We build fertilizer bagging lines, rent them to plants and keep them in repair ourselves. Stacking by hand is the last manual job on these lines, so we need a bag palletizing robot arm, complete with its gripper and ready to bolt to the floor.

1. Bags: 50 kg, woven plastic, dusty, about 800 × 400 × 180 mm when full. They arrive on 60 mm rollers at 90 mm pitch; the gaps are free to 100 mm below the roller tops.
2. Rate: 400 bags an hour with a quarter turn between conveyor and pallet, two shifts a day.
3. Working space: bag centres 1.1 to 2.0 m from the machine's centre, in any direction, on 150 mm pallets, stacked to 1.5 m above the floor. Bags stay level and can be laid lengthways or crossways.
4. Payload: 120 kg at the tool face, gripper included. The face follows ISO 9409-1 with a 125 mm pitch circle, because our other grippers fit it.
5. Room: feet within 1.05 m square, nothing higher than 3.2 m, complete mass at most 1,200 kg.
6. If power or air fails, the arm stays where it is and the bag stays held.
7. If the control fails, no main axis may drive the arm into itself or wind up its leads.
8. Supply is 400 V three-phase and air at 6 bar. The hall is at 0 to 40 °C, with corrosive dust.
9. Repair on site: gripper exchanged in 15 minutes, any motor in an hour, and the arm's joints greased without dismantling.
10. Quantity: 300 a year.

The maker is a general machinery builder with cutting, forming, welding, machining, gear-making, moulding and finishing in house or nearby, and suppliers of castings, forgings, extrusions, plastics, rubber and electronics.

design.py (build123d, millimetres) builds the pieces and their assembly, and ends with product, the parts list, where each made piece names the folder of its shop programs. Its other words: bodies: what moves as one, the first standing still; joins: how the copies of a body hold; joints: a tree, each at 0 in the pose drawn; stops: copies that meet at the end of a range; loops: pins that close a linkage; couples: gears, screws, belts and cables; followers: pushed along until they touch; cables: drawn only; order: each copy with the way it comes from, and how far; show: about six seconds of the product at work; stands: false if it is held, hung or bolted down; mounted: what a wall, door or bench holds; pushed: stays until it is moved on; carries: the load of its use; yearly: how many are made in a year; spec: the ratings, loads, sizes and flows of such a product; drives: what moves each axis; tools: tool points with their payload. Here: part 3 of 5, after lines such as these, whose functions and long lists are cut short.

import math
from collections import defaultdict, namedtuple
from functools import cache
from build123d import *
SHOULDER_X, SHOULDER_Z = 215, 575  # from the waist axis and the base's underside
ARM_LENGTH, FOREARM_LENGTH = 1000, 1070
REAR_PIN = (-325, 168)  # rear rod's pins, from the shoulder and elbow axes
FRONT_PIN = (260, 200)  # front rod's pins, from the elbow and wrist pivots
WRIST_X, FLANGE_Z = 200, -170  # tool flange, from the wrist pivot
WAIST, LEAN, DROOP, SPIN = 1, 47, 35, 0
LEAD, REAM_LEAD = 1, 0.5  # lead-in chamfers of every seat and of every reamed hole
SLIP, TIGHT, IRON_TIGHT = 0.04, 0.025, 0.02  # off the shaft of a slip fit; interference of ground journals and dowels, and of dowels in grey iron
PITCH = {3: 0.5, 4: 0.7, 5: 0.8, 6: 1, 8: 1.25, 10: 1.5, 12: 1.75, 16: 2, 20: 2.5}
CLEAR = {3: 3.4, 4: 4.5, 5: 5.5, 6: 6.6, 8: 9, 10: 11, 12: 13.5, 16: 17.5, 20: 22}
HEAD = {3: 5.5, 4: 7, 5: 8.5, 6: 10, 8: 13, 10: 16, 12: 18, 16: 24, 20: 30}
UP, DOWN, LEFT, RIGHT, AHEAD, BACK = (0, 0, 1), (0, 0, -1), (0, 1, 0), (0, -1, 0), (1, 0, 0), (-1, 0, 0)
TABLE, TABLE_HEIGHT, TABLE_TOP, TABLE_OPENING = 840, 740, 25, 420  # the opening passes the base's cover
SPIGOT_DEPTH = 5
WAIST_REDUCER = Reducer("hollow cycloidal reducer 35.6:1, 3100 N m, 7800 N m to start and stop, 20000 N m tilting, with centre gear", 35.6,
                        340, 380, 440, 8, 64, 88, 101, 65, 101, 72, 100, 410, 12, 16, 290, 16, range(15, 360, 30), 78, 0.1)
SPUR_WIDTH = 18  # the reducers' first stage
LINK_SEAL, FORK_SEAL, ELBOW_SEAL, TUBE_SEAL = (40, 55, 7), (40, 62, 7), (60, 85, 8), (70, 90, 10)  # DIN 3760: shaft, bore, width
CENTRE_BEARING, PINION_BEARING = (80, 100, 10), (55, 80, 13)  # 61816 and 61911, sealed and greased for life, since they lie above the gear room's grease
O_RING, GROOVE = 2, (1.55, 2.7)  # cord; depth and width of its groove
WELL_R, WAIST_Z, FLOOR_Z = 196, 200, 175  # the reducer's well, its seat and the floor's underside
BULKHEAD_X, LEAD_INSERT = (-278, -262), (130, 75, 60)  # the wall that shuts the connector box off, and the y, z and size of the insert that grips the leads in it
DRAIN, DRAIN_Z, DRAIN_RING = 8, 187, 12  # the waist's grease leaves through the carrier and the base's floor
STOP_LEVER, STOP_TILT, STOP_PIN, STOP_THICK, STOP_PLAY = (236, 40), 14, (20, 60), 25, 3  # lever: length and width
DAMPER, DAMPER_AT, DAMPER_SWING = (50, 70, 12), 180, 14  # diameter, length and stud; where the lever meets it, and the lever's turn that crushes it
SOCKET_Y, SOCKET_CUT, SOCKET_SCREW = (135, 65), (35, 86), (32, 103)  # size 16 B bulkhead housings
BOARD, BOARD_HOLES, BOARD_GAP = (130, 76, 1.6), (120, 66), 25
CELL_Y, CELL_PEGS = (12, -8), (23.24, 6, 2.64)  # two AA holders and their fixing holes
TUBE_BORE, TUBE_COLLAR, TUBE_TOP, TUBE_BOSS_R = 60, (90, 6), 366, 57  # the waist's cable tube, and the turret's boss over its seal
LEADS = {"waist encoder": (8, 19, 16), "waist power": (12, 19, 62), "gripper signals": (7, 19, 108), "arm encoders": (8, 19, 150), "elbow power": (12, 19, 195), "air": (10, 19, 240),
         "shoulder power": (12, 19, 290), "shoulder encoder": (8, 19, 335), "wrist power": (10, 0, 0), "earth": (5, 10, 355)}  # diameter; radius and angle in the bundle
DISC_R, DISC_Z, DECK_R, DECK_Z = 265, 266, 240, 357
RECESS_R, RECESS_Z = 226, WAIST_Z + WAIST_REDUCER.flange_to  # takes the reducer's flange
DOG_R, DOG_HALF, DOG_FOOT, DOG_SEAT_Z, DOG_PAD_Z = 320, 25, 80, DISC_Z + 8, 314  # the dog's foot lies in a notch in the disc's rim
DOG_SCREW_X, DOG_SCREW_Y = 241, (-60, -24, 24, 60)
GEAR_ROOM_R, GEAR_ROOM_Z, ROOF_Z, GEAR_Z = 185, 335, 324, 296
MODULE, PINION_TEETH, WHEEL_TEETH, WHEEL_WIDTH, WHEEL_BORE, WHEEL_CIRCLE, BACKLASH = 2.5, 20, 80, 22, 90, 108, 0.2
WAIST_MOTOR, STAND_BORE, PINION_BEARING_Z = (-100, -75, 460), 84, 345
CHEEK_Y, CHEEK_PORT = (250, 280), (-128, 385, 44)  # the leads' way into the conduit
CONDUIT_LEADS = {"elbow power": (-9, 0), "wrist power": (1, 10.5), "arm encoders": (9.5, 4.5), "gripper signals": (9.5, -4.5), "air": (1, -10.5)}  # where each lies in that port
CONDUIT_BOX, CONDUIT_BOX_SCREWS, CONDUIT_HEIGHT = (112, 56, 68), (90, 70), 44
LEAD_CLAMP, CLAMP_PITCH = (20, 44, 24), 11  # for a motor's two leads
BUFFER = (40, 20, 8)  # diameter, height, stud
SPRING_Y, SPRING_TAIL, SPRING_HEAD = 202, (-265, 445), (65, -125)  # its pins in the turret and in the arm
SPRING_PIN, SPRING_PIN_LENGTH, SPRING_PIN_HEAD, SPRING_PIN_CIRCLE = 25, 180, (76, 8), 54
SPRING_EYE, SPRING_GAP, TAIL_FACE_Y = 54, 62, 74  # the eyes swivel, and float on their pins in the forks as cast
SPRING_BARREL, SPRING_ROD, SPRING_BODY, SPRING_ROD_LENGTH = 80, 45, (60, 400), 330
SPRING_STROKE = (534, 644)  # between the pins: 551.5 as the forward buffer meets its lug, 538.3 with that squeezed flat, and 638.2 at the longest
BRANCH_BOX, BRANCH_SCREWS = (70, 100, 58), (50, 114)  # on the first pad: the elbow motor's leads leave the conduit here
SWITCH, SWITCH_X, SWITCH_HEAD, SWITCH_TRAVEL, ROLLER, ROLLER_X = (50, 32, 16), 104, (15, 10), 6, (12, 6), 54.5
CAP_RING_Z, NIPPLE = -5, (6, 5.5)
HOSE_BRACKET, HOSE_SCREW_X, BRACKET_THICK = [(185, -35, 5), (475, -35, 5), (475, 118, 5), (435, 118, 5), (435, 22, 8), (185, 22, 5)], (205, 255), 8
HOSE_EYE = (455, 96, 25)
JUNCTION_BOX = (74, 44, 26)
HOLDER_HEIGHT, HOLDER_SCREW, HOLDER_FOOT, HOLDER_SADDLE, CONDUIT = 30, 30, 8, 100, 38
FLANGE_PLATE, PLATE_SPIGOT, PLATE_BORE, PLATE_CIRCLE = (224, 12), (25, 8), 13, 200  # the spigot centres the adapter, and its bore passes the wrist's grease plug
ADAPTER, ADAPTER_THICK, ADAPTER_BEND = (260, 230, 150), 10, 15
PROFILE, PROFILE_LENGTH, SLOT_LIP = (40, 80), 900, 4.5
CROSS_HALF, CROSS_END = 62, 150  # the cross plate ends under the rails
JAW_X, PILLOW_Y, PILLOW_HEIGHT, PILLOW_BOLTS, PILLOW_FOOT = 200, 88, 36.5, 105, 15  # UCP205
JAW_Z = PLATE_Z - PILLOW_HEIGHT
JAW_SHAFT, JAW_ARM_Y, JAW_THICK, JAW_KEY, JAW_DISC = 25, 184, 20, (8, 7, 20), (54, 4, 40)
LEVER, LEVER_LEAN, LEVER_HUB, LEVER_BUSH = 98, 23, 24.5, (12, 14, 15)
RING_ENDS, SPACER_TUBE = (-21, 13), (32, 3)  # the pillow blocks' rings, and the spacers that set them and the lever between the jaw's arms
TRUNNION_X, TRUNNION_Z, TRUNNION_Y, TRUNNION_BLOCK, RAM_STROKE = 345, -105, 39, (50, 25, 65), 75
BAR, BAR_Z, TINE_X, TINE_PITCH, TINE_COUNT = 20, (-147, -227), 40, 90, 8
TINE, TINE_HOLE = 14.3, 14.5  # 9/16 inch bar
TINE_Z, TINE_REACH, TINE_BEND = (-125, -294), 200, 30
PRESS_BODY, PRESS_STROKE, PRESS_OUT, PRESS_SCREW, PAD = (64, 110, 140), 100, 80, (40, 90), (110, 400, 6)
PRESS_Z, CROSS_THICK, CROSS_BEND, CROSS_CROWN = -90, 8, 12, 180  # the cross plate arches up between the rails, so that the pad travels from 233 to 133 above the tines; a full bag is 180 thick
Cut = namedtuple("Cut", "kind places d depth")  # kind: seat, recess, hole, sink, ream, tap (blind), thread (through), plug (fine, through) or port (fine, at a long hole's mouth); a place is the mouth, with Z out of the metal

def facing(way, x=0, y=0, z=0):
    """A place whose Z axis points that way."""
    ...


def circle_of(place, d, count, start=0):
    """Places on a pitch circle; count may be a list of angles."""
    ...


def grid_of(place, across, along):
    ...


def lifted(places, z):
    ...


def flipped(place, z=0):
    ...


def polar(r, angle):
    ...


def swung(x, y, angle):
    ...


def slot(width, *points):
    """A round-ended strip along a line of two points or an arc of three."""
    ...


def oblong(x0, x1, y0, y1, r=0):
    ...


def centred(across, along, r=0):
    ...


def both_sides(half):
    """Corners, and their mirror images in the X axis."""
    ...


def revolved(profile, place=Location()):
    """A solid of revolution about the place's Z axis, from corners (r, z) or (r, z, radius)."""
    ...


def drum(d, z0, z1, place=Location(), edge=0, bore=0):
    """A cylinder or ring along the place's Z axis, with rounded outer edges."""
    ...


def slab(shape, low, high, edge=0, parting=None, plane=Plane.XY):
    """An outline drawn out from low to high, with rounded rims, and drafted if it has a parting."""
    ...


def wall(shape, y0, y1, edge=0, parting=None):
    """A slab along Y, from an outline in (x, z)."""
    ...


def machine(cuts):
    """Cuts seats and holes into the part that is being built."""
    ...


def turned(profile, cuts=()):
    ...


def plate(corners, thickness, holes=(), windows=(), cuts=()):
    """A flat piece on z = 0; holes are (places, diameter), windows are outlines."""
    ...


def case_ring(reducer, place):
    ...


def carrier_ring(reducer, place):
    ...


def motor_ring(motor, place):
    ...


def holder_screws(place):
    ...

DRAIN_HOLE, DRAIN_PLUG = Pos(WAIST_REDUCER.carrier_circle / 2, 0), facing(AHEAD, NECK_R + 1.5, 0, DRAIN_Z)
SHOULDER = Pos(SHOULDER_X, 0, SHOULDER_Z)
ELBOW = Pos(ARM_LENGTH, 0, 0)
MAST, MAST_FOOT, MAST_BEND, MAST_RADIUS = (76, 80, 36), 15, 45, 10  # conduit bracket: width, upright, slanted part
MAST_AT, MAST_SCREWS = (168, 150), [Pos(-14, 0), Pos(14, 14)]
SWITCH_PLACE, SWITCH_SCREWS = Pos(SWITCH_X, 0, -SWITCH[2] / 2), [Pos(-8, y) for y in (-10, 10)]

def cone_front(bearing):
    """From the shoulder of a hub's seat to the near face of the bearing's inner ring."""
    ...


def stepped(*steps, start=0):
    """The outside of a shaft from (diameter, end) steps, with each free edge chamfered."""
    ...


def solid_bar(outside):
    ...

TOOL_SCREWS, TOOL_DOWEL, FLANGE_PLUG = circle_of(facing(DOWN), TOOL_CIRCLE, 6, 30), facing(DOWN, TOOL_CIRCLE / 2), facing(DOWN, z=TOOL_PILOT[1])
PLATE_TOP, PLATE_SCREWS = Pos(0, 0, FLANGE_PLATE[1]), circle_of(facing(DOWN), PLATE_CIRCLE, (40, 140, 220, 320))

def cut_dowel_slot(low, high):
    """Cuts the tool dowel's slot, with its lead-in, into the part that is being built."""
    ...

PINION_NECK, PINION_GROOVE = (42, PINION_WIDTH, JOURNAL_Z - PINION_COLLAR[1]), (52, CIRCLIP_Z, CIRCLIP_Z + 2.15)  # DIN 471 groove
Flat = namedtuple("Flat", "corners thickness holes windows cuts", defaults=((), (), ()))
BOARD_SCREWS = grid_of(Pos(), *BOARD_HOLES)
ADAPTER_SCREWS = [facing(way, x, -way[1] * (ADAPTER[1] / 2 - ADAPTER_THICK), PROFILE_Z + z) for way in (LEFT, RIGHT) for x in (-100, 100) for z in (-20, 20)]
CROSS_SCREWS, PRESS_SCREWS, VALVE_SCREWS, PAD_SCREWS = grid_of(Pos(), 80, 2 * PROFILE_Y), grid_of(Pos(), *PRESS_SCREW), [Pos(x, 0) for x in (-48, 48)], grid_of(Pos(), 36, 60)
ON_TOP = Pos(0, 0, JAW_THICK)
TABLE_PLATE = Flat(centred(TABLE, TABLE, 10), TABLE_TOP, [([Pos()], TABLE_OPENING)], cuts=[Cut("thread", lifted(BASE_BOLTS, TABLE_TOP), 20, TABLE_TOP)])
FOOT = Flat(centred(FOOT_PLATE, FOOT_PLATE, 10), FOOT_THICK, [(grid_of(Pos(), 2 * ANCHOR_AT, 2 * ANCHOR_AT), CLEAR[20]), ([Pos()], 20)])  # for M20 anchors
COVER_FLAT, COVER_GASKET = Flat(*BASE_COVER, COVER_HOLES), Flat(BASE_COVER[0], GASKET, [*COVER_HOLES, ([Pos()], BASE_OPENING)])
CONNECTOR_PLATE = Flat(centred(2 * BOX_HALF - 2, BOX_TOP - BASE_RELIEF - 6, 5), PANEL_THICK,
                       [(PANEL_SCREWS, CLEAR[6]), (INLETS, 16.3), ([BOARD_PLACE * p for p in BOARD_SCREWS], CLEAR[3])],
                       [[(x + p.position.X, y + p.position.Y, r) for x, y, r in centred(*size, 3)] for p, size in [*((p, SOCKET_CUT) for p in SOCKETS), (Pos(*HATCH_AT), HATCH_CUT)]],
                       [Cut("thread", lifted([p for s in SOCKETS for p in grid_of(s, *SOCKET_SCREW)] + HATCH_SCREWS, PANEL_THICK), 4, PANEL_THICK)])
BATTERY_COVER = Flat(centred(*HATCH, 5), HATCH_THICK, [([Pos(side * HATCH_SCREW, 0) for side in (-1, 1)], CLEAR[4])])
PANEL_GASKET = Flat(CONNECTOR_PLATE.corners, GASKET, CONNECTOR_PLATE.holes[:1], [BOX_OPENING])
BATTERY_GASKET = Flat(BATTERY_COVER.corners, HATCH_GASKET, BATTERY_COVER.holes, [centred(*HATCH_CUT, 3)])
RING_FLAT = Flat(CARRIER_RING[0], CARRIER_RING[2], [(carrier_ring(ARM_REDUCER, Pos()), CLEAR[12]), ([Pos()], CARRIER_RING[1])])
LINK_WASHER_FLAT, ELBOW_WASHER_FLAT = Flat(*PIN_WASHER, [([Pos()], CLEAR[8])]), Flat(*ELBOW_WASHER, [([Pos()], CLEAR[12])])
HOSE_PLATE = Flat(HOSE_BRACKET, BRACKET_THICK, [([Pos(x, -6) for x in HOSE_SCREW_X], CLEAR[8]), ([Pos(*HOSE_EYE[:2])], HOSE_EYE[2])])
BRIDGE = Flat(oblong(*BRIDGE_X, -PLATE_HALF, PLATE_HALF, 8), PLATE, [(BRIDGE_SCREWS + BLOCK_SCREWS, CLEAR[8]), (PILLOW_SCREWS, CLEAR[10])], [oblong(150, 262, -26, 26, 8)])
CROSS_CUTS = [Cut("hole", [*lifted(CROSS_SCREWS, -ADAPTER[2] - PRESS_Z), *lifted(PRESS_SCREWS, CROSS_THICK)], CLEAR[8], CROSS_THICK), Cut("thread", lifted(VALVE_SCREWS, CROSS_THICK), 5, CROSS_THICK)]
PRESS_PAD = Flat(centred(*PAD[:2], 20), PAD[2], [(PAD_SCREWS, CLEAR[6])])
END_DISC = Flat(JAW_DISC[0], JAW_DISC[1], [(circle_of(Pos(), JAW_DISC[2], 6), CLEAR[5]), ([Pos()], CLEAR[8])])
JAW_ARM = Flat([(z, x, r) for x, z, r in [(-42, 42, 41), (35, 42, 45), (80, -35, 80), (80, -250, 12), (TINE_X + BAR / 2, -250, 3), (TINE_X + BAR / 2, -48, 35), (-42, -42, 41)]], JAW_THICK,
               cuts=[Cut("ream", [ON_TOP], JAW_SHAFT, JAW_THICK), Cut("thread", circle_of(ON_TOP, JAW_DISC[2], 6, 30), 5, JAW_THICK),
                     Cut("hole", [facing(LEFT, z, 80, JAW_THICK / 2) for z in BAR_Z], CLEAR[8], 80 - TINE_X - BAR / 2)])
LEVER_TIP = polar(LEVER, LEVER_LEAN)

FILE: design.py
JAW_LEVER = Flat([(*swung(x, y, LEVER_LEAN), r) for x, y, r in [(-LEVER_HUB, -27, 20), (LEVER + 14, -13, 12), (LEVER + 14, 13, 12), (-LEVER_HUB, 27, 20)]], JAW_THICK,
                 cuts=[Cut("ream", [ON_TOP], JAW_SHAFT, JAW_THICK), Cut("ream", [ON_TOP * Pos(*LEVER_TIP)], LEVER_BUSH[1], JAW_THICK),
                       Cut("thread", [Rot(0, 0, LEVER_LEAN) * facing(BACK, -LEVER_HUB, 0, JAW_THICK / 2)], 6, 14)])
JAW_KEYWAY = (JAW_KEY[0] + 0.05, JAW_SHAFT / 2 + 3.3)  # DIN 6885, with a sliding fit
STOP_LEVER_FLAT = Flat(both_sides([(-STOP_LEVER[1] / 2, STOP_LEVER[1] / 2, STOP_LEVER[1] / 2 - 1), (STOP_LEVER[0], STOP_LEVER[1] / 2, 6)]), STOP_THICK, [([Pos()], STOP_PIN[0] + 0.5)])
STOP_DOG = Flat(both_sides([(RECESS_R - 2, DOG_FOOT, 3), (DOG_SCREW_X + 14, DOG_FOOT, 5), (DISC_R + 2, DOG_HALF, 12), (DOG_R, DOG_HALF, 5)]), STOP_THICK, [([Pos(DOG_SCREW_X, y) for y in DOG_SCREW_Y], CLEAR[12])])


def make_stop_lever():
    return plate(*STOP_LEVER_FLAT)


def make_stop_dog():
    return plate(*STOP_DOG)


def make_base_cover():
    return plate(*COVER_FLAT)


def make_base_gasket():
    return plate(*COVER_GASKET)


def make_panel_gasket():
    return plate(*PANEL_GASKET)


def make_battery_gasket():
    return plate(*BATTERY_GASKET)


def make_carrier_ring():
    return plate(*RING_FLAT)


def make_pin_washer():
    return plate(*LINK_WASHER_FLAT)


def make_elbow_washer():
    return plate(*ELBOW_WASHER_FLAT)


def make_pedestal_top():
    return plate(*TABLE_PLATE)


def make_pedestal_foot():
    return plate(*FOOT)


def make_connector_plate():
    return plate(*CONNECTOR_PLATE)


def make_battery_cover():
    return plate(*BATTERY_COVER)


def make_battery_board():
    pegs = [Pos(side * CELL_PEGS[0], y - side * CELL_PEGS[1]) for y in CELL_Y for side in (-1, 1)]
    return plate(centred(*BOARD[:2]), BOARD[2], [(BOARD_SCREWS, 3.2), (pegs, CELL_PEGS[2])])


def make_hose_bracket():
    return plate(*HOSE_PLATE)


MAST_KNEE = Pos(0, MAST[1] - MAST_FOOT, -MAST_RADIUS) * Rot(-MAST_BEND, 0, 0) * Pos(0, 0, MAST_RADIUS)
MAST_HOLDER = MAST_KNEE * Pos(0, MAST[2] - 18, BRACKET_THICK) * Rot(0, 0, 90)
MAST_CUTS = [Cut("thread", holder_screws(MAST_HOLDER), 6, BRACKET_THICK)]


def make_conduit_bracket():
    wide, upright, slanted = MAST
    with BuildPart() as part:
        add(plate(oblong(-wide / 2, wide / 2, -MAST_FOOT, upright - MAST_FOOT), BRACKET_THICK, [(MAST_SCREWS, CLEAR[6])]))
        revolve(part.faces().sort_by(Axis.Y)[-1], Axis((0, upright - MAST_FOOT, -MAST_RADIUS), BACK), MAST_BEND)
        add(slab(oblong(-wide / 2, wide / 2, 0, slanted), 0, BRACKET_THICK).moved(MAST_KNEE))
        machine(MAST_CUTS)
    return part.part


# ================================================================ gripper
ADAPTER_WINDOW, ADAPTER_WINDOW_Z, WINDOW_LEADS = (44, 20, 8), -55, {"air": 8, "gripper signals": -8}
ADAPTER_HOLES = [([flipped(p) for p in TOOL_SCREWS], HEAD[10] + 3), ([flipped(p) for p in PLATE_SCREWS], CLEAR[10])]  # the first pass the heads of the flange plate's screws
ADAPTER_CUTS = [Cut("ream", [Pos()], PLATE_SPIGOT[0], ADAPTER_THICK)]


def make_adapter():
    (long, wide, high), t = ADAPTER, ADAPTER_THICK
    with BuildPart() as part:
        half = [(wide / 2 - t, -t, ADAPTER_BEND), (wide / 2 - t, -high, 0), (wide / 2, -high, 0), (wide / 2, 0, ADAPTER_BEND + t)]
        add(slab(half + [(-y, z, r) for y, z, r in half[::-1]], -long / 2, long / 2, plane=Plane.YZ))
        add(wall(centred(*ADAPTER_WINDOW), -wide, wide).moved(Pos(0, 0, ADAPTER_WINDOW_Z)), mode=Mode.SUBTRACT)
        cut_dowel_slot(-t, 0)
        machine([*(Cut("hole", places, d, t) for places, d in ADAPTER_HOLES), Cut("hole", ADAPTER_SCREWS, CLEAR[8], t), *ADAPTER_CUTS])
    return part.part


def profile_section():
    """40 x 80 profile with six slots of 8: its outline and its voids."""
    (w, h), rim = (v / 2 for v in PROFILE), []
    groove = [(-4.1, 0), (-4.1, SLOT_LIP), (-10, SLOT_LIP), (-10, 7), (-4.5, 13), (4.5, 13), (10, 7), (10, SLOT_LIP), (4.1, SLOT_LIP), (4.1, 0)]
    for turn, depth, reach, slots in ((0, h, w, [0]), (90, w, h, [-20, 20]), (180, h, w, [0]), (270, w, h, [-20, 20])):
        side = [(2 - reach, 0), *((s + u, v) for s in slots for u, v in groove), (reach - 2, 0)]
        rim += [tuple(round(c, 3) for c in swung(u, v - depth, turn)) for u, v in side]
    cores = [[(x, y + s) for x, y in (polar(3.6, a) for a in range(0, 360, 45))] for s in (-20, 20)]
    return rim, [*cores, [(-2, -12), (2, -12), (12, -4), (12, 4), (2, 12), (-2, 12), (-12, 4), (-12, -4)]]


def make_gripper_rail():
    rim, voids = profile_section()
    return plate(rim, PROFILE_LENGTH, windows=voids)


def make_jaw_bridge():
    return plate(*BRIDGE)


def make_cross_plate():
    t, leg, brim = CROSS_THICK, CROSS_CROWN / 2, -ADAPTER[2] - PRESS_Z
    with BuildPart() as part:
        half = [(leg - t, 0, CROSS_BEND), (leg - t, brim - t, CROSS_BEND + t), (CROSS_END, brim - t, 0), (CROSS_END, brim, 0), (leg, brim, CROSS_BEND), (leg, t, CROSS_BEND + t)]
        add(slab(half + [(-y, z, r) for y, z, r in half[::-1]], -CROSS_HALF, CROSS_HALF, plane=Plane.YZ))
        machine(CROSS_CUTS)
    return part.part


def make_press_pad():
    return plate(*PRESS_PAD)


def make_end_disc():
    return plate(*END_DISC)


def keyed(flat):
    wide, reach = JAW_KEYWAY
    with BuildPart() as part:
        add(plate(*flat))
        add(slab(oblong(0, reach, -wide / 2, wide / 2), 0, JAW_THICK), mode=Mode.SUBTRACT)
    return part.part

def make_jaw_arm():
    return keyed(JAW_ARM)


def make_jaw_lever():
    return keyed(JAW_LEVER)


SHAFT_HALF, KEY_DEPTH, KEY_Y = JAW_ARM_Y + JAW_THICK / 2, 4, (-JAW_ARM_Y, 0, JAW_ARM_Y)
JAW_SHAFT_CUTS = [Cut("tap", [facing(way, y=way[1] * SHAFT_HALF) for way in (LEFT, RIGHT)], 8, 14)]
JAW_SHAFT_PROFILE = stepped((JAW_SHAFT - SLIP, SHAFT_HALF), start=-SHAFT_HALF)
SPACER_LENGTH = PILLOW_Y - RING_ENDS[1] - JAW_THICK // 2


def make_jaw_shaft():
    wide, _, long = JAW_KEY
    with BuildPart() as part:
        add(revolved(solid_bar(JAW_SHAFT_PROFILE), facing(LEFT)))
        for y in KEY_Y:
            add(slab(slot(wide, (0, y - long / 2), (0, y + long / 2)), JAW_SHAFT / 2 - KEY_DEPTH, JAW_SHAFT), mode=Mode.SUBTRACT)
        machine(JAW_SHAFT_CUTS)
    return part.part


def make_jaw_spacer():
    d, thick = SPACER_TUBE
    with BuildPart() as part:
        with BuildSketch():
            Circle(d / 2)
            Circle(d / 2 - thick, mode=Mode.SUBTRACT)
        extrude(amount=SPACER_LENGTH)
    return part.part


BLOCK_HEIGHT, TRUNNION_PIN, BUSH = TRUNNION_Z + ADAPTER[2], 16, (18, 24, 17)  # bush: outside, flange, length
BLOCK_CUTS = [Cut("ream", [facing(RIGHT, 0, -TRUNNION_BLOCK[1] / 2, BLOCK_HEIGHT)], BUSH[0], TRUNNION_BLOCK[1]), Cut("tap", [facing(DOWN, x) for x in (-16, 16)], 8, 18)]


def make_trunnion_block():
    with BuildPart() as part:
        Box(*TRUNNION_BLOCK, align=(Align.CENTER, Align.CENTER, Align.MIN))
        machine(BLOCK_CUTS)
    return part.part


TINE_Y = [(k - (TINE_COUNT - 1) / 2) * TINE_PITCH for k in range(TINE_COUNT)]
BAR_HALF = TINE_Y[-1] + 15
BAR_CUTS = [Cut("hole", [Pos(0, y, BAR / 2) for y in TINE_Y], TINE_HOLE, BAR), Cut("thread", [facing(AHEAD, BAR / 2, side * JAW_ARM_Y) for side in (-1, 1)], 8, BAR)]  # the tines are welded in with their lower legs flat on the table
TINE_CHAMFER = 2


def make_comb_bar():
    with BuildPart() as part:
        Box(BAR, 2 * BAR_HALF, BAR)
        machine(BAR_CUTS)
    return part.part


def make_tine():
    top, bottom = TINE_Z
    with BuildPart() as part:
        with BuildLine(Plane.XZ) as path:
            FilletPolyline((0, top), (0, bottom), (-TINE_REACH, bottom), radius=TINE_BEND)
        with BuildSketch(Plane.XY.offset(top)):
            Circle(TINE / 2)
        sweep(path=path.wire())
        chamfer([f.edge() for f in part.faces().filter_by(GeomType.PLANE)], TINE_CHAMFER)
    return part.part


# ================================================================ bought parts
KEY_SIZE = {3: 2.5, 4: 3, 5: 4, 6: 5, 8: 6, 10: 8, 12: 10, 16: 14, 20: 17}
PLUG_HEIGHT, PLUG_REACH, PLUG_LENGTH, PLUG_THREADS = 22, 78, 60, (23, 17)  # the motors' angled sockets, with their power and encoder plugs
RUN = 0.05  # running play inside a unit
LUG_PALM, SIGNAL_PLUG = 1.7, 55  # thickness of the earth lug; length of the gripper's signal plug
HOOD, SOCKET_FLANGE = (43, 93, 29, 88, 112), (43, 113, 4)  # hood: width, length, foot, top, end of the gland
LATCH_STUD, LATCH_THICK, LATCH_Z = 6, 1.2, 37  # the socket's locking lever, and the hood's studs that it holds
RAM_BODY, RAM_NOSE, RAM_BORE, RAM_ROD, RAM_FORK = (70, 150), 22, 63, 20, (24, 39.8, 40)
PRESS_PLATE, PRESS_BORE, PRESS_GUIDE, VALVES = 12, 32, (16, 35), (110, 56, 44)


def hexagon(across):
    return [polar(across / math.sqrt(3), a) for a in range(0, 360, 60)]


def cored(body, *voids):
    """A body less some voids."""
    with BuildPart() as part:
        add(body)
        for void in voids:
            add(void, mode=Mode.SUBTRACT)
    return part.part


def socketed(profile, key, depth):
    top = max(p[1] for p in profile)
    return cored(revolved(profile), slab(hexagon(key), top - depth, top))


def plain_holes(places, d, depth):
    return [drum(d, -depth, 0, place) for place in places]


def female(places, d, depth, pitch=None):
    return [{"male": False, "d": d, "pitch": pitch or PITCH[d], "from": xyz(p), "to": xyz(p, 0, 0, -depth)} for p in places]


def male(d, z0, z1, pitch=None):
    return [{"male": True, "d": d, "pitch": pitch or PITCH[d], "from": [0, 0, z0], "to": [0, 0, z1]}]


def xyz(place, x=0, y=0, z=0):
    return [round(v, 3) for v in (place * Pos(x, y, z)).position]


def toward(place, way=UP):
    return [round(v, 5) for v in (place * Pos(*way)).position - place.position]


def make_screw(d, length):
    head = HEAD[d] / 2
    return socketed([(0, -length), (d / 2 - 0.6, -length), (d / 2, 0.6 - length), (d / 2, 0), (head, 0), (head, 0.9 * d), (head - d / 10, d), (0, d)], KEY_SIZE[d], 0.55 * d)


def make_set_screw(d, length):
    return socketed([(0, -length), (d / 2 - 0.6, -length), (d / 2, 0.6 - length), (d / 2, 0), (0, 0)], d / 2, 0.4 * length)


def make_shoulder_screw():
    return socketed([(0, -16), (5, -16), (5, -3), (4, -3), (4, 0), (5.98, 0), (5.98, 40), (9, 40), (9, 48), (0, 48)], 6, 5)


def make_grease_plug():
    return socketed([(0, -8), (4.4, -8), (5, -7.4), (5, -0.6), (4.4, 0), (0, 0)], 5, 4)


def make_grease_nipple():
    d, long = NIPPLE
    with BuildPart() as part:
        add(revolved([(0, -long), (d / 2 - 0.5, -long), (d / 2, 0.5 - long), (d / 2, 3), (2.2, 4.5), (2.2, 5.5), (3.5, 7.2, 1), (2, 10), (0, 10)]))
        add(slab(hexagon(7), 0, 3))
        add(drum(2, -long, 8), mode=Mode.SUBTRACT)
    return part.part


def make_nut():
    return cored(slab(hexagon(16), 0, 8.4) + revolved([(0, 8.4), (7.5, 8.4), (7.5, 10.4), (6.4, 11.4), (0, 11.4)]), drum(10, 0, 11.4))


def make_ring(bore, outside, thick):
    return turned([(bore / 2, 0), (outside / 2, 0), (outside / 2, thick), (bore / 2, thick)])


def make_dowel(d, length):
    return turned(solid_bar([(0.4 * d, 0), (d / 2, d / 10), (d / 2, length - d / 10), (0.4 * d, length)]))


def make_circlip():
    r, wide, lug, gap = PINION_GROOVE[0] / 2, 5.4, 7.2, 7
    with BuildPart() as part:
        with BuildSketch():
            with Locations((0, 0.2 * wide)):
                Circle(r + 0.8 * wide)
            with Locations((0, -r - lug / 2 + 1)):
                RectangleRounded(gap + 11, lug + 1, 2)
                Rectangle(gap, 2 * lug, mode=Mode.SUBTRACT)
                with GridLocations(gap + 5.5, 0, 2, 1):
                    Circle(1.25, mode=Mode.SUBTRACT)
            Circle(r, mode=Mode.SUBTRACT)
        extrude(amount=2)
    return part.part


def make_key():
    wide, high, long = JAW_KEY
    return cored(slab(centred(long, wide), 0, high))


def make_standoff():
    return cored(slab(hexagon(5.5), 0, BOARD_GAP), drum(3, 0, 8), drum(3, BOARD_GAP - 8, BOARD_GAP))


def make_slot_nut():
    half = [(3.9, 1.2), (3.9, 0), (6.75, 0), (6.75, -4), (4.35, -6.4)]
    return cored(slab(half + [(-y, z) for y, z in half[::-1]], -8, 14, plane=Plane.YZ), drum(8, -7, 2))


def make_eye_bolt():
    with BuildPart() as part:
        add(revolved([(0, -27), (7, -27), (8, -26), (8, 0), (17.5, 0), (17.5, 5), (4, 12), (0, 12)]))
        with Locations(facing(LEFT, z=30.5)):
            Torus(24.5, 7)
    return part.part


def make_buffer():
    d, high, stud = BUFFER
    return turned([(0, -12), (stud / 2, -12), (stud / 2, 0), (d / 2, 0), (d / 2, 3), (d / 2 - 3, high, 4), (0, high)])


def make_stop_damper():
    d, long, stud = DAMPER
    return turned([(0, -12), (stud / 2, -12), (stud / 2, 0), (d / 2, 0), (d / 2, 5), (d / 2 - 5, 5), (d / 2, long / 2 - 2, 60), (d / 2 - 5, long - 9), (d / 2 - 3, long - 9), (d / 2 - 3, long - 4, 1), (0, long)])


def make_bush():
    outside, flange, long = BUSH
    return turned([(TRUNNION_PIN / 2, 1), (flange / 2, 1), (flange / 2, 0), (outside / 2, 0), (outside / 2, 1.6 - long), (outside / 2 - 0.2, 1 - long), (TRUNNION_PIN / 2, 1 - long)])


def make_o_ring(bore):
    with BuildPart() as part:
        Torus(bore / 2 + O_RING / 2, O_RING / 2)
    return part.part


def o_ring_bore(pilot):
    return round(pilot - 2 * GROOVE[0], 1)


def grooved(r, z):
    """An O-ring's groove in a pilot's profile."""
    deep, wide = GROOVE
    return [(r, z - wide / 2), (r - deep, z - wide / 2), (r - deep, z + wide / 2), (r, z + wide / 2)]


def face_groove(bore, place=Location()):
    return drum(bore + O_RING + GROOVE[1], 0, GROOVE[0], place, bore=bore + O_RING - GROOVE[1])


def make_seal(size):
    """The air side lies on z = 0."""
    r, h, w = size[0] / 2, (size[1] - size[0]) / 2, size[2]
    ring = [(0.93, 0), (1, 0.1), (1, 0.9), (0.93, 1), (0.76, 1), (0.72, 0.95), (0.72, 0.28)]
    lip = [(0.3, 0.28), (0.25, 0.42), (0.4, 0.6), (0.36, 0.88), (0.23, 0.95), (0, 0.72), (0.2, 0.28), (0.22, 0)]
    return turned([(r + a * h, b * w) for a, b in ring] + [(r + a * w, b * w) for a, b in lip])


def make_cup(bearing):
    """A taper roller bearing's outer ring, with its back on z = 0."""
    slope = math.tan(math.radians(bearing.angle))
    return turned([(0.04 - bearing.apex * slope, 0), (bearing.outer / 2, 0, bearing.corner), (bearing.outer / 2, bearing.cup), (0.04 + (bearing.cup - bearing.apex) * slope, bearing.cup)])


def make_cone(bearing):
    """Its inner ring with the rollers."""
    half, long = math.radians(bearing.angle - bearing.lean), 0.68 * bearing.cone
    front, low, high = cone_front(bearing), bearing.width - 0.87 * bearing.cone, bearing.width - 0.19 * bearing.cone
    r0, r1 = ((z - bearing.apex) * math.tan(math.radians(bearing.lean) - half) + 0.2 for z in (low, high))
    with BuildPart() as part:
        add(revolved([(bearing.bore / 2, front, bearing.corner), (r0 + 1, front), (r0 + 1, low), (r0, low), (r1, high), (r1 + 2.5, high), (r1 + 2.5, bearing.width), (bearing.bore / 2, bearing.width, bearing.corner)]))
        with Locations(*[Rot(0, 0, 360 * k / bearing.rollers) * Pos(0, 0, bearing.apex) * Rot(0, bearing.lean, 0) * Pos(0, 0, bearing.slant) for k in range(bearing.rollers)]):
            Cone((bearing.slant - long / 2) * math.tan(half), (bearing.slant + long / 2) * math.tan(half), long)
    return part.part


def make_ball_bearing(size, outer):
    bore, outside, wide = size[0] / 2, size[1] / 2, size[2]
    r, z = (bore + outside) / 2, wide / 2
    if outer:
        half = [(r + 2.5, z - 1), (r + 1.5, z - 2), (r + 1.5, 1.4), (r - 1.4, 1.4), (r - 1.4, 0.4), (r + 1.5, 0.4), (r + 1.5, 0), (outside, 0, 0.4)]
        return turned([*half, *((x, wide - level, *corner) for x, level, *corner in half[::-1])])
    return turned([(bore, 0, 0.4), (r - 1.5, 0), (r - 1.5, z - 1.9), (r + 1.5, z - 1.9), (r + 2.45, z - 0.95), (r + 2.45, z + 0.95), (r + 1.5, z + 1.9), (r - 1.5, z + 1.9), (r - 1.5, wide), (bore, wide, 0.4)])


# Motors: the flange's face lies on z = 0, the shaft points to +z.
def motor_plugs(motor):
    """The mouths of the power plug and the encoder plug."""
    return [facing(RIGHT, motor.square / 2 - 2 + PLUG_HEIGHT, -PLUG_REACH, z) for z in (72 - motor.length, 22 - motor.length)]


def make_motor_case(motor):
    half, corner, room = motor.square / 2 - 2, (motor.circle / 2 - HEAD[motor.screw] / 2 - 2) * math.sqrt(2), motor.square - 26
    octagon = [(*swung(half, y, a), 4) for a in range(0, 360, 90) for y in (half - corner, corner - half)]
    cover, back = round(0.56 * motor.square), facing(DOWN, z=-motor.length - motor.cap)
    with BuildPart() as part:
        add(slab(centred(motor.square, motor.square, 12), -motor.flange, 0))
        add(slab(octagon, -motor.length, -motor.flange, 2))
        add(revolved([(0, 0), (motor.spigot / 2 - SLIP / 2, 0), *grooved(motor.spigot / 2 - SLIP / 2, SPIGOT_DEPTH / 2 + 0.3), (motor.spigot / 2 - SLIP / 2, SPIGOT_DEPTH), (0, SPIGOT_DEPTH)]))
        add(slab(centred(cover, cover, 14), -motor.length - motor.cap, -motor.length, 4, -motor.length))  # the encoder's cover, with its screws and its plug
        add([drum(7, -1, 2, place, 0.5) for place in grid_of(back, cover - 20, cover - 20)] + [drum(22, -1, 2, back, 0.5)])
        for z in (-motor.flange - 12, 47 - motor.length):  # seams of the end shields
            add(cored(slab(centred(2 * motor.square, 2 * motor.square), z - 1, z + 1), slab([(0.98 * x, 0.98 * y, r) for x, y, r in octagon], z - 1, z + 1)), mode=Mode.SUBTRACT)
        add(revolved([(0, SPIGOT_DEPTH), (motor.shaft / 2 + RUN, SPIGOT_DEPTH), (motor.shaft / 2 + RUN, -motor.flange), (room / 2, -motor.flange), (room / 2, 8 - motor.length), (10 + RUN, 8 - motor.length),
                      (10 + RUN, -motor.length), (32, -motor.length), (32, 3 - motor.length - motor.cap), (0, 3 - motor.length - motor.cap)]), mode=Mode.SUBTRACT)
        machine([Cut("hole", motor_ring(motor, Pos()), CLEAR[motor.screw], motor.flange)])
    return part.part


def make_motor_stator(motor):
    inner, outer, top, bottom = motor.square / 4 + 0.5, motor.square / 2 - 13, -motor.flange - 3, 54 - motor.length
    return turned([(inner, top - 12), (inner + 6, top - 12), (inner + 6, top, 5), (outer - 6, top, 5), (outer - 6, top - 12), (outer, top - 12),
                   (outer, bottom + 12), (outer - 6, bottom + 12), (outer - 6, bottom, 5), (inner + 6, bottom, 5), (inner + 6, bottom + 12), (inner, bottom + 12)])


def make_motor_rotor(motor):
    r, collar, magnets, disc, back = motor.shaft / 2 - SLIP / 4, motor.shaft / 2 + 5, motor.square / 4, 0.32 * motor.square, -motor.length
    with BuildPart() as part:
        add(revolved([(4, motor.shaft_length), (r - LEAD, motor.shaft_length), (r, motor.shaft_length - LEAD), (r, -motor.flange - RUN), (collar, -motor.flange - RUN), (collar, -motor.flange - 15), (magnets, -motor.flange - 15),
                      (magnets, back + 66), (collar, back + 66), (collar, back + 48), (disc, back + 48), (disc, back + 43), (collar, back + 43), (collar, back + 8 + RUN), (10, back + 8 + RUN), (10, back - 8),
                      (0, back - 8), (0, motor.shaft_length - 22), (4, motor.shaft_length - 22)]))
        add(slab(oblong(r - 3, r + 3, -motor.key / 2, motor.key / 2), 10, 40))
    return part.part


def make_motor_brake(motor):
    return cored(drum(motor.square - 26, 8 - motor.length, 42.8 - motor.length, bore=motor.shaft + 16))


def make_motor_encoder(motor):
    return cored(drum(58, -motor.length - 16, -motor.length), drum(20.2, -motor.length - 9, -motor.length))


def make_motor_sockets(motor):
    side, (power, signal) = motor.square / 2 - 2, motor_plugs(motor)
    with BuildPart() as part:
        add(slab(oblong(-18, 18, signal.position.Z - 16, power.position.Z + 20, 4), side, side + 4, plane=Plane.YZ))
        for mouth, d, thread in zip((power, signal), (32, 24), PLUG_THREADS):
            add(drum(d, side + 2, side + PLUG_HEIGHT + d / 2 + 2, facing(AHEAD, z=mouth.position.Z), 3))
            add(drum(thread, -PLUG_REACH, 10 - PLUG_LENGTH, mouth))
    return part.part


def make_motor_plug(thread):
    """Its lead leaves at z = 0."""
    r = thread / 2
    return turned([(0, 10 - PLUG_LENGTH), (r, 10 - PLUG_LENGTH), (r, -PLUG_LENGTH), (r + 2.5, -PLUG_LENGTH), (r + 2.5, 20 - PLUG_LENGTH), (r + 1, 20 - PLUG_LENGTH), (r + 1, -12), (r - 1.5, 0), (0, 0)])


# Reducers: the carrier's output face lies on z = 0.
def spur_level(reducer):
    return reducer.spur, reducer.spur + SPUR_WIDTH


def carrier_outside(reducer, play=0):
    r, (spur, _) = reducer.carrier / 2 - SLIP / 2 + play, spur_level(reducer)
    return [(r, spur - 20 + play), (r - 8, spur - 20 + play), (r - 8, spur - 12 - play), (r, spur - 12 - play)]  # the race of the main bearings


def make_reducer_case(reducer):
    r, inside = reducer.body / 2 - SLIP / 2, carrier_outside(reducer, RUN)
    profile = [(inside[0][0], reducer.nose), (r - LEAD, reducer.nose), (r, reducer.nose + LEAD), (r, reducer.flange_from), (reducer.flange / 2, reducer.flange_from, 1), (reducer.flange / 2, reducer.flange_to, 1),
               (r, reducer.flange_to), *grooved(r, reducer.flange_to + 6), (r, reducer.case - LEAD), (r - LEAD, reducer.case), (inside[0][0], reducer.case), *inside[::-1]]
    return turned(profile, [Cut("hole", case_ring(reducer, Pos(0, 0, reducer.flange_to)), CLEAR[reducer.case_screw], reducer.flange_to - reducer.flange_from)])


def carrier_depth(reducer):
    return 2 * reducer.carrier_screw


def make_reducer_carrier(reducer):
    outside, (low, high) = carrier_outside(reducer), spur_level(reducer)
    r, bore = outside[0][0], reducer.bore / 2
    spur, backed = (r - 4 - reducer.gear / 2 - 0.5) / 2, reducer.length > reducer.case
    hollow = [(CENTRE_BEARING[0] / 2 + RUN, low - 2), (CENTRE_BEARING[0] / 2 + RUN, low - 12 - RUN), (bore, low - 12 - RUN)] if reducer is WAIST_REDUCER else [(bore, low - 2)]
    with BuildPart() as part:
        add(revolved([(bore, 0), (r - 0.5, 0), (r, 0.5), *outside, (r, low - 2), *hollow]))
        for crank in circle_of(Pos(), 2 * (r - 4 - spur), 3, 60):  # the cranks and their spur gears
            add([drum(2 * spur / 3, low - 3, high + 3 * backed, crank), drum(2 * spur, low, high, crank)])
        if backed:  # the flange behind them
            add(drum(2 * (r - 4), high + 2, reducer.length, edge=2, bore=reducer.bore))
        if reducer is WAIST_REDUCER:
            add([drum(DRAIN, 0, low - 2, DRAIN_HOLE), face_groove(DRAIN_RING, DRAIN_HOLE)], mode=Mode.SUBTRACT)
        add(plain_holes(carrier_ring(reducer, facing(DOWN)), reducer.carrier_screw, carrier_depth(reducer)), mode=Mode.SUBTRACT)
        add(face_groove(reducer.o_ring), mode=Mode.SUBTRACT)  # the O-ring lies inside the screws
    return part.part


def make_input_gear(motor, reducer, tip):
    """It sits on the motor's shaft and key, in the motor's coordinates."""
    hub, r, end = motor.shaft / 2 + 7.5, reducer.gear / 2, motor.shaft_length + 7
    shank = [(r - 1, end), (r - 1, tip - SPUR_WIDTH), (r, tip - SPUR_WIDTH)] if tip - SPUR_WIDTH > end + 5 else [(r, end)]
    profile = [(motor.shaft / 2, SPIGOT_DEPTH + 1), (hub, SPIGOT_DEPTH + 1), (hub, end), *shank, (r, tip), (CLEAR[8] / 2, tip), (CLEAR[8] / 2, motor.shaft_length), (motor.shaft / 2, motor.shaft_length)]
    return cored(revolved(profile), slab(oblong(0, motor.shaft / 2 + 3.3, -motor.key / 2, motor.key / 2), SPIGOT_DEPTH, 42))


CENTRE_FLANGE = GEAR_Z - WAIST_Z
CENTRE_TAPS = circle_of(Pos(0, 0, CENTRE_FLANGE), WHEEL_CIRCLE, 6)


def make_centre_gear():
    (low, high), journal, top = spur_level(WAIST_REDUCER), CENTRE_BEARING[0], GEAR_ROOM_Z - WAIST_Z
    outside = stepped((journal, low), (WAIST_REDUCER.gear, high), (journal, CENTRE_FLANGE - 12), (WHEEL_CIRCLE + 16, CENTRE_FLANGE), (WHEEL_BORE - SLIP, CENTRE_FLANGE + WHEEL_WIDTH),
                      (journal + 6, top), (journal, top + CENTRE_BEARING[2]), start=low - 12)
    bore = TUBE_SEAL[0] / 2 + 2
    return cored(revolved([(bore, outside[0][1]), *outside, (bore, outside[-1][1])]), *plain_holes(CENTRE_TAPS, 6, 12))


# Gas spring: each half has its eye at the origin, along Y, and reaches along +X.
def spring_length(lean):
    x, z = swung(*SPRING_HEAD, 90 - lean)
    return math.hypot(SHOULDER_X + x - SPRING_TAIL[0], SHOULDER_Z + z - SPRING_TAIL[1])


SPRING_PISTON = (62, 20)


def spring_half(profile):
    with BuildPart() as part:
        add(revolved(profile, facing(AHEAD)))
        add(drum(56, -SPRING_EYE / 2, SPRING_EYE / 2, facing(LEFT), 2))
        add(drum(SPRING_PIN + 0.04, -SPRING_EYE, SPRING_EYE, facing(LEFT)), mode=Mode.SUBTRACT)
    return part.part


def make_spring_rod():
    piston, long = SPRING_PISTON
    return spring_half([(0, 15), (20, 15), (20, 45), (SPRING_ROD / 2, 45), (SPRING_ROD / 2, SPRING_ROD_LENGTH - long), (piston / 2, SPRING_ROD_LENGTH - long), (piston / 2, SPRING_ROD_LENGTH), (0, SPRING_ROD_LENGTH)])


def make_spring_barrel():
    (start, end), (piston, long) = SPRING_BODY, SPRING_PISTON
    near, far = SPRING_STROKE[0] - SPRING_ROD_LENGTH, SPRING_STROKE[1] - SPRING_ROD_LENGTH + long
    return spring_half([(0, 15), (22, 15), (22, start), (SPRING_BARREL / 2, start, 8), (SPRING_BARREL / 2, end, 3), (SPRING_ROD / 2 + RUN, end), (SPRING_ROD / 2 + RUN, far), (piston / 2 + RUN, far), (piston / 2 + RUN, near),
                        (piston / 2 - 4, near), (piston / 2 - 4, start + 14), (0, start + 14)])


def make_grommet():
    r = HOSE_EYE[2] / 2
    return turned([(r - 2.5, -3), (r - 0.5, -3), (r + 1.2, 0), (r, 0), (r, BRACKET_THICK), (r + 3, BRACKET_THICK), (r + 3, BRACKET_THICK + 3, 1), (r - 2.5, BRACKET_THICK + 3, 1)])


def make_tube_grommet():
    r, long = TUBE_BORE / 2, 12
    return turned([(r - 2, -long), (r + 0.1, -long), (r + 0.1, 0), (r + 5, 0), (r + 5, 4, 2), (r - 2, 4, 3)])


def lead_grip(hole, long, rim, leads):
    """A slit rubber plug with a rim, which grips leads at (diameter, x, y)."""
    r = hole / 2 + 0.1
    return cored(revolved([(0, -long), (r, -long, 2), (r, 0), (r + rim, 0), (r + rim, 3, 1), (0, 3)]), *(drum(d, -long, 3, Pos(x, y)) for d, x, y in leads))


def make_tube_insert():
    return lead_grip(LEAD_INSERT[2], BULKHEAD_X[1] - BULKHEAD_X[0], 5, [(d, *polar(r, 90 - angle)) for d, r, angle in LEADS.values()])


def make_cheek_grommet():
    return lead_grip(CHEEK_PORT[2], CHEEK_Y[1] - CHEEK_Y[0], 2.5, [(LEADS[lead][0], x, -z) for lead, (x, z) in CONDUIT_LEADS.items()])


def make_lead_clamp():
    long, wide, high = LEAD_CLAMP
    with BuildPart() as part:
        add(slab(centred(long, wide, 3), 0, high))
        add([drum(d, -long, long, facing(AHEAD, 0, side * CLAMP_PITCH, high / 2)) for side, d in ((1, 12), (-1, 8))], mode=Mode.SUBTRACT)
        machine([Cut("hole", [Pos(0, 0, high)], CLEAR[6], high)])
    return part.part


BOX_FLANGE, BOX_NECK, BOX_RIBS = 4, 16, (-30, 0, 30)
CONDUIT_MOUTH = facing(AHEAD, CONDUIT_BOX[0] / 2 + BOX_NECK, 0, CONDUIT_HEIGHT)


def make_conduit_box():
    long, wide, high = CONDUIT_BOX
    with BuildPart() as part:
        add(slab(centred(long, CONDUIT_BOX_SCREWS[1] + 14, 6), 0, BOX_FLANGE))
        add(slab(centred(long, wide, 6), 0, high))
        fillet(edges().group_by(Axis.Z)[-1], 4)
        add(drum(CONDUIT + 6, -BOX_NECK - 2, 0, CONDUIT_MOUTH))
        add([slab(oblong(-wide / 2 - 2, wide / 2 + 2, 1, high + 2, 3), x - 3, x + 3, plane=Plane.YZ) for x in BOX_RIBS])
        add([slab(centred(long - 6, wide - 6, 3), 0, high - 3), drum(CONDUIT + 1, -BOX_NECK - 4, 0, CONDUIT_MOUTH)], mode=Mode.SUBTRACT)
        machine([Cut("hole", grid_of(Pos(0, 0, BOX_FLANGE), *CONDUIT_BOX_SCREWS), CLEAR[6], BOX_FLANGE)])
    return part.part


GLAND, GLAND_Y, BRANCH_LID = 24, 36, 4
BRANCH_MOUTHS = [facing(way, way[0] * (BRANCH_BOX[0] / 2 + BOX_NECK), 0, HOLDER_HEIGHT) for way in (BACK, AHEAD)]
BRANCH_GLANDS = {lead: facing(BACK, -BRANCH_BOX[0] / 2 - GLAND, side * GLAND_Y, HOLDER_HEIGHT) for lead, side in (("elbow power", 1), ("arm encoders", -1))}


def make_branch_box():
    long, wide, high = BRANCH_BOX
    with BuildPart() as part:
        add(slab(centred(long, BRANCH_SCREWS[1] + 14, 6), 0, BOX_FLANGE))
        add(slab(centred(long, wide, 3), 0, high - BRANCH_LID))
        add(slab(centred(long + 2, wide + 2, 4), high - BRANCH_LID, high))  # the lid and its screws
        add([drum(7, -1, 2, place, 0.5) for place in grid_of(Pos(0, 0, high), long - 10, wide - 10)])
        add([drum(CONDUIT + 6, -BOX_NECK - 2, 0, mouth) for mouth in BRANCH_MOUTHS])
        for lead, gland in BRANCH_GLANDS.items():
            d = LEADS[lead][0]
            add([drum(d + 8, -GLAND - 2, 0, gland, 2), slab(hexagon(d + 11), -16, -6).moved(gland * Rot(0, 0, 30))])
            add(drum(d, -GLAND - 4, 0, gland), mode=Mode.SUBTRACT)
        add([slab(centred(long - 6, wide - 6, 2), 3, high - BRANCH_LID), *(drum(CONDUIT + 1, -BOX_NECK - 4, 0, mouth) for mouth in BRANCH_MOUTHS)], mode=Mode.SUBTRACT)
        machine([Cut("hole", grid_of(Pos(0, 0, BOX_FLANGE), *BRANCH_SCREWS), CLEAR[6], BOX_FLANGE)])
    return part.part


JUNCTION_SCREWS = [Pos(x - sum(HOSE_SCREW_X) / 2, 0, JUNCTION_BOX[2]) for x in HOSE_SCREW_X]


def make_junction_box():
    with BuildPart() as part:
        add(slab(centred(*JUNCTION_BOX[:2], 4), 0, JUNCTION_BOX[2], 1))
        machine([Cut("hole", JUNCTION_SCREWS, CLEAR[8], JUNCTION_BOX[2])])
    return part.part


# Overtravel switch: the plunger's collar runs in a chamber behind the head.
PLUNGER, PLUNGER_COLLAR = 10, (12, 3)
SWITCH_FACE, SWITCH_OUTLET = facing(BACK, -SWITCH[0] / 2, 0, SWITCH[2] / 2), facing(LEFT, SWITCH[0] / 2 - 9, SWITCH[1] / 2 + 8, SWITCH[2] / 2)


def make_switch():
    with BuildPart() as part:
        add(slab(centred(*SWITCH[:2], 2), 0, SWITCH[2]))
        add([drum(SWITCH_HEAD[0], 0, SWITCH_HEAD[1], SWITCH_FACE), drum(11, -9, 0, SWITCH_OUTLET, 1)])
        add([drum(PLUNGER + 2 * RUN, 0, SWITCH_HEAD[1], SWITCH_FACE), drum(PLUNGER_COLLAR[0] + 2 * RUN, -PLUNGER_COLLAR[1] - SWITCH_TRAVEL, 0, SWITCH_FACE)], mode=Mode.SUBTRACT)
        add([slab(slot(CLEAR[4], (-1.5, 0), (1.5, 0)), 0, SWITCH[2]).moved(place) for place in SWITCH_SCREWS], mode=Mode.SUBTRACT)
    return part.part


def make_switch_plunger():
    (d, wide), reach = ROLLER, SWITCH_X - SWITCH[0] / 2 - ROLLER_X
    with BuildPart() as part:
        add([drum(PLUNGER_COLLAR[0], -PLUNGER_COLLAR[1], 0, SWITCH_FACE), drum(PLUNGER, 0, reach + 2, SWITCH_FACE)])
        add(drum(d, -wide / 2, wide / 2, facing(LEFT, ROLLER_X - SWITCH_X, 0, SWITCH[2] / 2)))
    return part.part


def make_window_insert():
    wide, high, r = ADAPTER_WINDOW
    with BuildPart() as part:
        add(slab(centred(wide + 0.2, high + 0.2, r), -ADAPTER_THICK, 0))
        add(slab(centred(wide + 6, high + 6, r + 3), 0, 3))
        add([drum(LEADS[lead][0], -ADAPTER_THICK, 3, Pos(x, 0)) for lead, x in WINDOW_LEADS.items()], mode=Mode.SUBTRACT)
    return part.part


def make_earth_lug():
    with BuildPart() as part:
        add(slab([(-5, -5, 4.9), (6, -5), (11, -2.75), (11, 2.75), (6, 5), (-5, 5, 4.9)], 0, LUG_PALM))
        add(drum(5.5, 10, 18, facing(AHEAD, z=2.75)))
        add(drum(6.4, 0, LUG_PALM), mode=Mode.SUBTRACT)
    return part.part


def make_rail_cap():
    with BuildPart() as part:
        add(slab(centred(*PROFILE, 3), 0, 4))
        add([drum(6.75, -10, 0, Pos(0, y)) for y in (-20, 20)])
    return part.part


def make_holder(saddle=0):
    with BuildPart() as part:
        if saddle:
            add(slab(centred(saddle, 48, 5), 0, HOLDER_FOOT + 8))
        add(slab(centred(26, 2 * HOLDER_SCREW + 14, 5), 0, HOLDER_FOOT))
        add(slab([(-23, 1), (23, 1), (23, HOLDER_HEIGHT + 23, 22), (-23, HOLDER_HEIGHT + 23, 22)], -13, 13, 1, plane=Plane.YZ))
        add(drum(CONDUIT + 1, -14 - saddle, 14 + saddle, facing(AHEAD, z=HOLDER_HEIGHT)), mode=Mode.SUBTRACT)
        machine([Cut("hole", holder_screws(Pos(0, 0, HOLDER_FOOT)), CLEAR[6], HOLDER_FOOT)])
    return part.part


def coding_pin(side, play=0):
    """The guide pin that lets only its own hood on to a socket."""
    return drum(5 + play, HOOD[2] - 1, HOOD[2] + 14 + play, Pos(side * 13.5, 38.75))


def latch_studs(play=0):
    reach = HOOD[1] / 2 + LATCH_THICK + 1
    return drum(LATCH_STUD + play, -reach, reach, facing(LEFT, z=LATCH_Z))


def make_socket(side):
    half, grip = HOOD[1] / 2, -HOOD[0] / 2 - 6
    with BuildPart() as part:
        add(wall([(-7, 12, 4), (7, 12, 4), (7, LATCH_Z + 7, 6), (grip, LATCH_Z + 7, 3), (grip, HOOD[2], 3)], -half - LATCH_THICK, half + LATCH_THICK))
        add([slab(oblong(grip + 3, HOOD[0], -half, half), 0, HOOD[3]), latch_studs(RUN)], mode=Mode.SUBTRACT)
        add(slab(centred(*SOCKET_FLANGE[:2], 4), 0, SOCKET_FLANGE[2]))
        add([slab(centred(*HOOD[:2], 5), 0, HOOD[2]), coding_pin(side)])
        add(slab(centred(SOCKET_CUT[0] - 1, SOCKET_CUT[1] - 2, 3), -16, 0))
        machine([Cut("hole", grid_of(Pos(0, 0, SOCKET_FLANGE[2]), *SOCKET_SCREW), CLEAR[4], SOCKET_FLANGE[2])])
    return part.part


def make_hood(side):
    wide, long, foot, top, end = HOOD
    with BuildPart() as part:
        add(slab([(-long / 2, foot), (long / 2, foot), (long / 2, top - 16, 10), (20, top, 6), (-20, top, 6), (-long / 2, top - 16, 10)], -wide / 2, wide / 2, 2, plane=Plane.YZ))
        add(slab(hexagon(32), top - 1, top + 12))
        add([drum(28, top, end, edge=4), latch_studs()])
        add(coding_pin(side, 0.3), mode=Mode.SUBTRACT)
    return part.part


def make_air_inlet():
    with BuildPart() as part:
        add(slab(hexagon(19), 0, 6))
        add(revolved([(0, 18), (7.5, 18), (7.5, 0), (8, 0), (8, -16), (0, -16)]))
        add(drum(8, -16, 18), mode=Mode.SUBTRACT)
    return part.part


def make_panel_nut(high):
    return cored(slab(hexagon(19), 0, high), drum(16, 0, high))


def make_signal_socket():
    return turned([(0, -15), (8, -15), (8, 0), (10, 0), (10, 4), (6, 4), (6, -5), (0, -5)])


def make_signal_plug():
    return turned([(0, -5), (6, -5), (6, 5), (10, 5), (10, 18), (9, 18), (9, SIGNAL_PLUG - 12), (6, SIGNAL_PLUG), (0, SIGNAL_PLUG)])


# Pillow block: the foot lies on z = 0, the shaft along Y.
def make_pillow_housing():
    with BuildPart() as part:
        add(slab(centred(140, 38, 11), 0, PILLOW_FOOT))
        add(wall([(-38, 7), (38, 7), (34, 71, 33), (-34, 71, 33)], -13.5, 13.5, 2))
        add(drum(34, -14, 14, facing(LEFT, z=PILLOW_HEIGHT)), mode=Mode.SUBTRACT)
        add(drum(42.1, -6 - RUN, 6 + RUN, facing(LEFT, z=PILLOW_HEIGHT)), mode=Mode.SUBTRACT)
        for side in (-1, 1):
            add(slab(slot(13, (side * PILLOW_BOLTS / 2 - 2.5, 0), (side * PILLOW_BOLTS / 2 + 2.5, 0)), 0, PILLOW_FOOT), mode=Mode.SUBTRACT)
    return part.part


GRUB = Pos(0, -16.7, PILLOW_HEIGHT + (JAW_SHAFT - SLIP) / 2 + 5)  # one of two


def make_pillow_ring():
    near, far = RING_ENDS
    return cored(revolved([(JAW_SHAFT / 2, near), (16.85, near), (16.85, -6), (21, -6), (21, 6), (16.85, 6), (16.85, far), (JAW_SHAFT / 2, far)], facing(LEFT, z=PILLOW_HEIGHT)), drum(6, -8, 0, GRUB))


# Jaw cylinder: the trunnions lie at the origin, along Y, and the rod points to +X.
RAM_REACH = math.hypot(TRUNNION_X - JAW_X - LEVER_TIP[1], TRUNNION_Z - JAW_Z - LEVER_TIP[0])
RAM_PISTON = 10 - RAM_STROKE, 10 - RAM_STROKE - 24
RAM_ELBOWS = [Pos(x, 0, RAM_BODY[0] / 2 + 9) * Rot(0, 0, turn) for x, turn in ((-28, 0), (RAM_NOSE - RAM_BODY[1] + 14, -25))]
RAM_PORTS = [elbow * facing(AHEAD, 16) for elbow in RAM_ELBOWS]
RAM_SWITCH = Pos(-50, 20, RAM_BODY[0] / 2 + 1)


def make_ram_barrel():
    (d, long), back = RAM_BODY, RAM_NOSE - RAM_BODY[1]
    with BuildPart() as part:
        add(drum(d, back, RAM_NOSE, facing(AHEAD), 3))
        add(slab(centred(2 * TRUNNION_Y - 0.4, 2 * TRUNNION_Y - 6, 12), -14, 14, plane=Plane.YZ))
        add(drum(TRUNNION_PIN - SLIP, -TRUNNION_Y - 19, TRUNNION_Y + 19, facing(LEFT), 1))
        for elbow, port in zip(RAM_ELBOWS, RAM_PORTS):
            add([drum(14, -12, 7, elbow, 1), drum(12, -16, 0, port, 1)])
        add(slab(oblong(-60, 10, -3, 3), -9, 0).moved(RAM_SWITCH))  # the reed switches
        add(drum(RAM_BORE + 2 * RUN, RAM_PISTON[1], 10, facing(AHEAD)), mode=Mode.SUBTRACT)
        add(drum(RAM_ROD + 2 * RUN, 0, RAM_NOSE, facing(AHEAD)), mode=Mode.SUBTRACT)
    return part.part


def make_ram():
    high, wide, long = RAM_FORK
    with BuildPart() as part:
        add(drum(RAM_BORE, RAM_PISTON[1], RAM_PISTON[0], facing(AHEAD)))
        add(drum(RAM_ROD, RAM_PISTON[0], RAM_REACH - long, facing(AHEAD)))
        add(wall([(RAM_REACH - long, -high / 2), (RAM_REACH + 13, -high / 2, 10), (RAM_REACH + 13, high / 2, 10), (RAM_REACH - long, high / 2)], -wide / 2, wide / 2))
        add(wall(oblong(RAM_REACH - 30, RAM_REACH + 14, -high, high), -JAW_THICK / 2 - 1, JAW_THICK / 2 + 1), mode=Mode.SUBTRACT)
        add(drum(LEVER_BUSH[0], -wide, wide, facing(LEFT, RAM_REACH)), mode=Mode.SUBTRACT)
    return part.part


# Guided cylinder: its top face lies on z = 0.
PRESS_TOP = -PRESS_BODY[2] - 2 - PRESS_OUT
PRESS_PORTS = [facing(AHEAD, PRESS_BODY[0] / 2 + 16, 0, z) for z in (-24, 20 - PRESS_BODY[2])]

def make_press_body():
    (wide, long, high), (guide, apart) = PRESS_BODY, PRESS_GUIDE
    with BuildPart() as part:
        add(slab(centred(wide, long, 3), -high, 0))
        for port in PRESS_PORTS:
            add(drum(12, -18, 0, port, 1))
        add(drum(PRESS_BORE + 2 * RUN, -14 - PRESS_STROKE - 12, -14), mode=Mode.SUBTRACT)
        add([drum(guide + 2 * RUN, -high, -20 if y == 0 else -4, Pos(0, y)) for y in (-apart, 0, apart)], mode=Mode.SUBTRACT)
        add(plain_holes(PRESS_SCREWS, 8, 18), mode=Mode.SUBTRACT)
    return part.part


PAD_TAPS = [flipped(p, PRESS_TOP - PRESS_PLATE) for p in PAD_SCREWS]


def make_press_slide():
    guide, apart = PRESS_GUIDE
    with BuildPart() as part:
        add(slab(centred(PRESS_BODY[0] - 4, PRESS_BODY[1] - 4, 4), PRESS_TOP - PRESS_PLATE, PRESS_TOP))
        add([drum(guide, PRESS_TOP, -PRESS_OUT - (15 if y == 0 else 6), Pos(0, y)) for y in (-apart, 0, apart)])
        add(drum(PRESS_BORE, -PRESS_OUT - 26, -PRESS_OUT - 14))
        add(plain_holes(PAD_TAPS, 6, PRESS_PLATE), mode=Mode.SUBTRACT)
    return part.part


def make_valve_block():
    long, wide, high = VALVES
    with BuildPart() as part:
        add(slab(centred(long, wide, 3), 0, 10))
        for y in (-18, 0, 18):  # one valve for each cylinder
            add(slab(oblong(-40, 40, y - 8, y + 8, 2), 9, high))
        machine([Cut("hole", lifted(VALVE_SCREWS, 10), CLEAR[5], 10)])
    return part.part


# ================================================================ where the links stand
BASE = Pos(0, 0, TABLE_HEIGHT) * Rot(0, 0, 90)
TURRET = BASE * Rot(0, 0, WAIST)
ARM = TURRET * SHOULDER * Rot(0, LEAN - 90, 0)
LEVEL = ARM * ELBOW * Rot(0, 90 - LEAN, 0)  # the triangle
FOREARM = LEVEL * Rot(0, DROOP, 0)
WRIST = FOREARM * Pos(FOREARM_LENGTH, 0, 0) * Rot(0, -DROOP, 0)
REAR_LINK = TURRET * SHOULDER * Pos(REAR_PIN[0], 0, REAR_PIN[1]) * Rot(0, LEAN - 90, 0)
FRONT_LINK = LEVEL * Pos(FRONT_PIN[0], 0, FRONT_PIN[1]) * Rot(0, DROOP, 0)
TOOL = WRIST * Pos(WRIST_X, 0, FLANGE_Z) * Rot(0, 0, SPIN)
GRIPPER = TOOL * Pos(0, 0, -FLANGE_PLATE[1])
SIDE, ASIDE = toward(TURRET, LEFT), toward(TURRET, RIGHT)


def aimed(start, end):
    """A place at the start whose X points to the end, with Y to the robot's left or right."""
    x = (end.position - start.position).normalized()
    return Location(Plane(start.position, x_dir=x, z_dir=x.cross(Vector(toward(start, LEFT)))))


SPRING_ENDS = TURRET * Pos(SPRING_TAIL[0], SPRING_Y, SPRING_TAIL[1]), ARM * Pos(SPRING_HEAD[0], SPRING_Y, SPRING_HEAD[1])
ROD_END, BARREL_END = aimed(*SPRING_ENDS), aimed(*SPRING_ENDS[::-1])
PINION_ANGLE = math.degrees(math.atan2(WAIST_MOTOR[1], WAIST_MOTOR[0]))
PINION_TURN = PINION_ANGLE + 180 / PINION_TEETH
